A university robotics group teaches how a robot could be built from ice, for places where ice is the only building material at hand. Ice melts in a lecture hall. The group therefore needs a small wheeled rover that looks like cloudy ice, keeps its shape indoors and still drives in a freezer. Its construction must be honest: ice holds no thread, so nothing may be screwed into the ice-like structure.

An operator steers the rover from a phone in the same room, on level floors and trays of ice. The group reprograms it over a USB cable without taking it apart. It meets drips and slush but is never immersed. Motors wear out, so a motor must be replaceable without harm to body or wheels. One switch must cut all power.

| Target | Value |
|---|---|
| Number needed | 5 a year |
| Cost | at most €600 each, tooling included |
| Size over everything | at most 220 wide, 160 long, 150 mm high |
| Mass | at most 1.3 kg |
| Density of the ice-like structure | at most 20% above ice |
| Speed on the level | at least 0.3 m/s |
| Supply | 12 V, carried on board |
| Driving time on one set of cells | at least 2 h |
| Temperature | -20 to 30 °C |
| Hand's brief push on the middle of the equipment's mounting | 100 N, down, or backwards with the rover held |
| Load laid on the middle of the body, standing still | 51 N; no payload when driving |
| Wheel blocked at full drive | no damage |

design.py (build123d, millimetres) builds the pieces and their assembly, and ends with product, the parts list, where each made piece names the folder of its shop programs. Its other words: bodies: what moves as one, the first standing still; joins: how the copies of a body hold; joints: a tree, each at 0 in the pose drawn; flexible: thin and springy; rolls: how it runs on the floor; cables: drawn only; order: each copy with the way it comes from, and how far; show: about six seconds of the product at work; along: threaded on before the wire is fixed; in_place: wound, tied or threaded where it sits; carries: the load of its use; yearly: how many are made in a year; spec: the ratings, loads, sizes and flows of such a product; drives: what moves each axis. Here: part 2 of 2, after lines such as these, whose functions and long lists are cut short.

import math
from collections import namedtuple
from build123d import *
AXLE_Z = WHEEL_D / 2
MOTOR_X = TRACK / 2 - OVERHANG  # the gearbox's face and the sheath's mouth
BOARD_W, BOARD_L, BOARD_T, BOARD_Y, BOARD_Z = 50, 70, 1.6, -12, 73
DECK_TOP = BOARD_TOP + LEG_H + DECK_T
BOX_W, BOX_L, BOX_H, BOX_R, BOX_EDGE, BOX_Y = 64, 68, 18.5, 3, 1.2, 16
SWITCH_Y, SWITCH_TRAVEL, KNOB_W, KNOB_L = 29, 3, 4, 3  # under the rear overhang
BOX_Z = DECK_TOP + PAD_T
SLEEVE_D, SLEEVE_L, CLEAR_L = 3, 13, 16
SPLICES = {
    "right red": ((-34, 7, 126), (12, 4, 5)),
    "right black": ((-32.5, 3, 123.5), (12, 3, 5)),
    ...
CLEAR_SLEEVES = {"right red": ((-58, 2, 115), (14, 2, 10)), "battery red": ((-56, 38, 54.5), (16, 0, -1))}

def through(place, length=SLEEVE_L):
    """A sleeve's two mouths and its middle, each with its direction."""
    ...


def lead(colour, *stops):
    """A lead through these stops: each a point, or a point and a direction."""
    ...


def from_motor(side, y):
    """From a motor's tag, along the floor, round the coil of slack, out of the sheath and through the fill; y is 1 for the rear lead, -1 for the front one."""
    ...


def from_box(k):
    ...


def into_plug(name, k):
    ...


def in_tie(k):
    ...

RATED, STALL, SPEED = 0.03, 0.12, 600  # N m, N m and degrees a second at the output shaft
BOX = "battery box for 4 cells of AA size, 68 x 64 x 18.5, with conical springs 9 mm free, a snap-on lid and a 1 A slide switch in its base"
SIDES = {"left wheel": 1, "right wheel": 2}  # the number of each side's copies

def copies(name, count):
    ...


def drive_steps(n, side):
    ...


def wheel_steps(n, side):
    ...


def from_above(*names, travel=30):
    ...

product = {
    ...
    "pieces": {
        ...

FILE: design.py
        "Wire link": {"bought": "preformed wire link, 22 AWG, 10.16 mm span, red", "material": "copper wire in pvc", "finish": "red plastic", "grams": 0.1},
        "Power lamp": {"bought": "LED 3", "finish": "#2040ff plastic"},
        "Motor driver": {"bought": "TB6612FNG dual motor driver module, 20.3 x 15.2, two rows of 8 pins 12.7 apart, 1.2 A a channel", "material": "FR4", "finish": "#1d5c3a plastic", "grams": 2},
        "Fuse": {"bought": "wire-ended miniature fuse, 1 A, quick-acting, 7.1 x 2.4", "material": "epoxy", "finish": "#4f7f58 plastic", "grams": 0.3},
        "Supply diode": {"bought": "Schottky diode 1N5819, 1 A, 40 V", "material": "epoxy", "finish": "black plastic", "grams": 0.3},
        "Clamp diode": {"bought": "suppressor diode SA12A, one-way, breakdown 13.3 to 14.7 V", "material": "epoxy", "finish": "black plastic", "grams": 0.4},
        "Foam pad": {"bought": "double-sided foam tape, 1 mm", "material": "foam", "finish": "white plastic", "grams": 0.3},
        "Battery case": {"bought": BOX, "material": "ABS", "finish": "black plastic", "grams": 23},
        "Battery lid": {"bought": BOX, "material": "ABS", "finish": "black plastic", "grams": 9},
        "Switch knob": {"bought": BOX, "material": "ABS", "finish": "black plastic", "grams": 0.1},
        "Bridge contact": {"bought": BOX, "material": "spring steel", "finish": "nickel", "grams": 0.9, "flexible": True},
        "Minus contact": {"bought": BOX, "material": "spring steel", "finish": "nickel", "grams": 0.5, "flexible": True},
        "Plus contact": {"bought": BOX, "material": "spring steel", "finish": "nickel", "grams": 0.4},
        "Cell": {"bought": "CR14505 primary cell, AA size, 3 V, 1.5 Ah, -40 to 60 C, with PTC protection", "material": "steel case", "finish": "#c8a232 paint", "grams": 17},
        "Tape": {"bought": "duct tape, silver, torn from the roll", "material": "fabric", "finish": "#a9a6a4 plastic", "grams": 0.3, "flexible": True},
        "Tie": {"bought": "cable tie 2.5 x 100, nylon, 80 N", "material": "pa66", "finish": "white plastic", "grams": 0.3, "flexible": True},
        "Splice sleeve": {"bought": "heat-shrink sleeve 3.2 mm, black", "material": "polyolefin", "finish": "black plastic", "grams": 0.1},
        "Clear sleeve": {"bought": "heat-shrink sleeve 3.2 mm, clear", "material": "polyolefin", "finish": "#e2c8c0 plastic", "grams": 0.1},
    },
    "bodies": {
        "chassis": ["Ice body-1"],
        **{name: [f"{piece}-{n}" for piece in ("Ice wheel", "Wheel fill", "Hub", "Hub insert", "Hub set screw", "Output shaft")] for name, n in SIDES.items()},
        "switch": ["Switch knob-1"],
    },
    "joins": [
        *[[f"{a}-{n}", f"{b}-{n}", "glue"] for n in SIDES.values() for a, b in (("Wheel fill", "Ice wheel"), ("Wheel fill", "Hub"), ("Motor fill", "Sheath"), ("Screw seal", "Sheath"), ("Wire seal", "Sheath"))],
        *[[name, "Ice body-1", "glue"] for name in ("Motor fill-1", "Motor fill-2", "Ball-1")],
        ["Bracket-1", "Ice body-1", "snap"],  # it lifts off with the board, whose screws then lie open
        # The knurled inserts are melted in with an iron, not pressed cold
        *[[f"{piece} insert-{n}", f"{piece}-{n}", "press"] for n in SIDES.values() for piece in ("Sheath", "Hub")],
        *[[f"Hub set screw-{n}", f"Hub insert-{n}", "glue"] for n in SIDES.values()],  # low-strength thread locker
        *[[name, "Carrier board-1", "solder"] for name in (*copies("Controller socket", 2), *copies("Lead socket", 2), "Battery socket-1", *copies("Wire link", 3), "Radio socket-1", "Power lamp-1", "Motor driver-1", "Fuse-1", "Supply diode-1", "Clamp diode-1")],
        # Modules and plugs are held by their sockets' sprung contacts, and pull out by hand
        ["Radio module-1", "Radio socket-1", "press"],
        *[[f"Controller header-{n}", f"Controller socket-{n}", "press"] for n in (1, 2)],
        *[[f"Lead plug-{n}", f"Lead socket-{n}", "press"] for n in (1, 2)],
        ["Battery plug-1", "Battery socket-1", "press"],
        # The box is sold with its contacts pressed in
        *[[name, "Battery case-1", "press"] for name in (*copies("Bridge contact", 3), "Minus contact-1", "Plus contact-1")],
        ["Foam pad-1", "Bracket-1", "glue"],
        ["Battery case-1", "Foam pad-1", "glue"],
        ["Tape-1", "Battery lid-1", "glue"],
    ],
    "joints": [
        {"name": "left wheel", "type": "hinge", "on": "chassis", "moves": "left wheel", "at": [MOTOR_X, 0, AXLE_Z], "axis": [1, 0, 0]},
        {"name": "right wheel", "type": "hinge", "on": "chassis", "moves": "right wheel", "at": [-MOTOR_X, 0, AXLE_Z], "axis": [1, 0, 0]},
        {"name": "switch", "type": "slide", "on": "chassis", "moves": "switch", "at": [0, BOX_Y + SWITCH_Y, BOX_Z], "axis": [1, 0, 0], "range": [-SWITCH_TRAVEL, 0]},
    ],
    "drives": [{"joint": name, "by": [f"Gearmotor-{n}", f"Output shaft-{n}"], "rated": RATED, "peak": STALL, "speed": SPEED, "brake": False} for name, n in SIDES.items()],
    "rolls": {"along": [0, -1, 0], "wheels": [[name, f"Ice wheel-{n}"] for name, n in SIDES.items()]},
    # Rails: 12 V, 0.5 A at most, from four 3 V cells through the box's switch, the red and black then yellow and black leads, J1 (3 A), fuse F1 (1 A) and diode D1;
    #        D3 clamps it under the driver's 15 V when the motors brake;
    #        5 V, 70 mA, from the controller's regulator, for the driver's logic, the radio in J4 and the lamp.
    # Right motor: 12 V, 0.2 A stalled, on channel A of the TB6612FNG (1.2 A), by J2 (2 A) and the blue and white, then red and black leads (26 AWG).
    # Left motor: the same on channel B, by J3 and the green and brown, then red and black leads.
    # Stop: the box's switch cuts everything; the driver's STBY is pulled low unless the controller holds it up.
    # The radio's link state reaches the controller's A5, so that its program, which is no part of this design, can stop the motors.
    # There are no brakes, encoders or sensors.
    "cables": [
        lead("red", *from_motor(-1, -1), (-61, -0.8, 67), (-68, -0.5, 85), (-69, 0, 101), *through(CLEAR_SLEEVES["right red"], CLEAR_L), *through(SPLICES["right red"])[:2]),
        lead("black", *from_motor(-1, 1), (-62, 0.8, 66), (-68.5, 1.3, 85), (-66, 2, 101), (-56, 2, 112), *through(SPLICES["right black"])[:2]),
        lead("blue", *through(SPLICES["right red"])[1:], in_tie(-1), (-5, 21, 124), (1, 13, 123.4), (-6, -2, 122.6), (-13, -10, 122), (-22.5, -17, 122), (-28, -20.5, 114), (-25, -20.5, 107.5), (-18, -20.3, 104.4), (-12.6, -21.4, 95.2), (-19.8, -10.5, 87.7), *into_plug("right motor", 1)),
        lead("white", *through(SPLICES["right black"])[1:], in_tie(1), (-5, 19.2, 124.5), (-0.6, 13, 123.5), (-8, -1, 122.5), (-13, -8, 122), (-23, -17, 124.5), (-27, -22, 115.5), (-24.5, -20.5, 109), (-16.3, -20.4, 105.3), (-12.8, -23.4, 95.6), (-20.4, -12.3, 86.6), *into_plug("right motor", -1)),
        lead("red", *from_motor(1, 1), (59, 6, 65), (61, 13, 80), (58, 20, 101), (50, 23, 116), *through(SPLICES["left red"])[:2]),
        lead("black", *from_motor(1, -1), (58, 3.5, 66), (60, 11, 81), (56, 17, 101), (47, 20, 114), *through(SPLICES["left black"])[:2]),
        lead("#8a6a50", *through(SPLICES["left red"])[1:], (13, 23, 124), (5, 14, 122.4), (5, -2, 122.4), (16, -15.4, 122.4), (28, -23, 120), (36, -25, 108), (34, -29, 96.5), (25.5, -33.5, 91.5), *into_plug("left motor", -1)),
        lead("green", *through(SPLICES["left black"])[1:], (14, 21, 123.5), (6.7, 13.5, 122.4), (6.6, -1.5, 122.4), (17, -14, 122.4), (28, -21, 120), (34.5, -23, 108), (32.5, -27, 97), (25, -31.3, 91.5), *into_plug("left motor", 1)),
        lead("red", *from_box(1), (20, -26, 116), (8.5, -19.5, 121.2), (1.5, -7.5, 120.9), (-12, 13, 120.9), (-23, 19, 121.2), (-34, 21, 121), (-52, 28, 111), (-65, 31, 103), *through(SPLICES["battery red"])[:2]),
        lead("black", *from_box(-1), (21.5, -24.3, 117), (9.5, -18, 120.5), (3, -6.5, 121.5), (-11, 14.5, 120.9), (-23, 23, 121.2), (-35, 27, 120.5), (-52, 33, 112), (-62, 35, 100), *through(SPLICES["battery black"])[:2]),
        lead("#e8b020", *through(SPLICES["battery red"])[1:], (-71, 36, 63), *through(CLEAR_SLEEVES["battery red"], CLEAR_L), (-40, 37.5, 59), (-33, 35.5, 72), (-32, 31, 87), (-32, 24, 94), (-29.5, 13, 90), (-21, 0, 93), *into_plug("battery", -1)),
        lead("black", *through(SPLICES["battery black"])[1:], (-67, 38, 66), (-61, 39, 58), (-51, 39, 57), (-42, 38.5, 60.5), (-35, 36, 72), (-34.5, 31, 88), (-34, 24, 95.6), (-31, 13, 93), (-21, 2, 95), *into_plug("battery", 1)),
    ],
    "order": [
        {"put": ["Ice body-1"]},
        *drive_steps(1, 1),
        *drive_steps(2, -1),
        {"put": ["Ball-1"], "from": [0, 0, -1], "travel": 30},
        *wheel_steps(1, 1),
        *wheel_steps(2, -1),
        {"group": "electronics", "steps": [
            {"put": ["Carrier board-1"]},
            from_above(*copies("Controller socket", 2), *copies("Lead socket", 2), "Battery socket-1", *copies("Wire link", 3), "Radio socket-1", "Power lamp-1", "Motor driver-1", "Fuse-1", "Supply diode-1", "Clamp diode-1"),
            from_above("Controller board-1", *copies("Controller header", 2), "Controller chip-1", "Controller USB-1"),
            from_above(*copies("Lead plug", 2), "Battery plug-1"),
            from_above("Bracket-1", travel=50),
            {"put": copies("Board screw", 4), "from": [0, 0, -1], "travel": 25},
        ]},
        from_above("@electronics"),
        from_above("Radio module-1", "Radio wrap-1"),
        from_above("Foam pad-1"),
        {"group": "battery", "steps": [
            {"put": ["Battery case-1", "Switch knob-1", *copies("Bridge contact", 3), "Minus contact-1", "Plus contact-1"]},
            from_above(*copies("Cell", 4)),
            from_above("Battery lid-1"),
        ]},
        from_above("@battery"),
        from_above(*copies("Splice sleeve", len(SPLICES)), *copies("Clear sleeve", len(CLEAR_SLEEVES))),  # slid along the leads over the soldered splices, and shrunk
        {"put": ["Tie-1"], "in_place": "tied"},
        from_above("Tape-1"),
    ],
    "show": [
        {"light": True, "seconds": 0.4},
        {"move": {"roll": 300}, "seconds": 2.4},
        {"move": {"roll": -60}, "seconds": 2.6},
        {"move": {"roll": 0}, "seconds": 0.8},
    ],
    "carries": [{"on": ["Ice body-1"], "newtons": 51}],
    "spec": {"grams": 1100, "size": [200, 140, 130], "volts": 12, "loads": [
        *[{"joint": name, "newton_metres": STALL} for name in SIDES],
        *[{"on": "Bracket-1", "newtons": 100, "way": way, "at": [0, BOARD_Y, DECK_TOP]} for way in ([0, 1, 0], [0, 0, -1])],  # a hand's brief push on the deck
    ]},
}
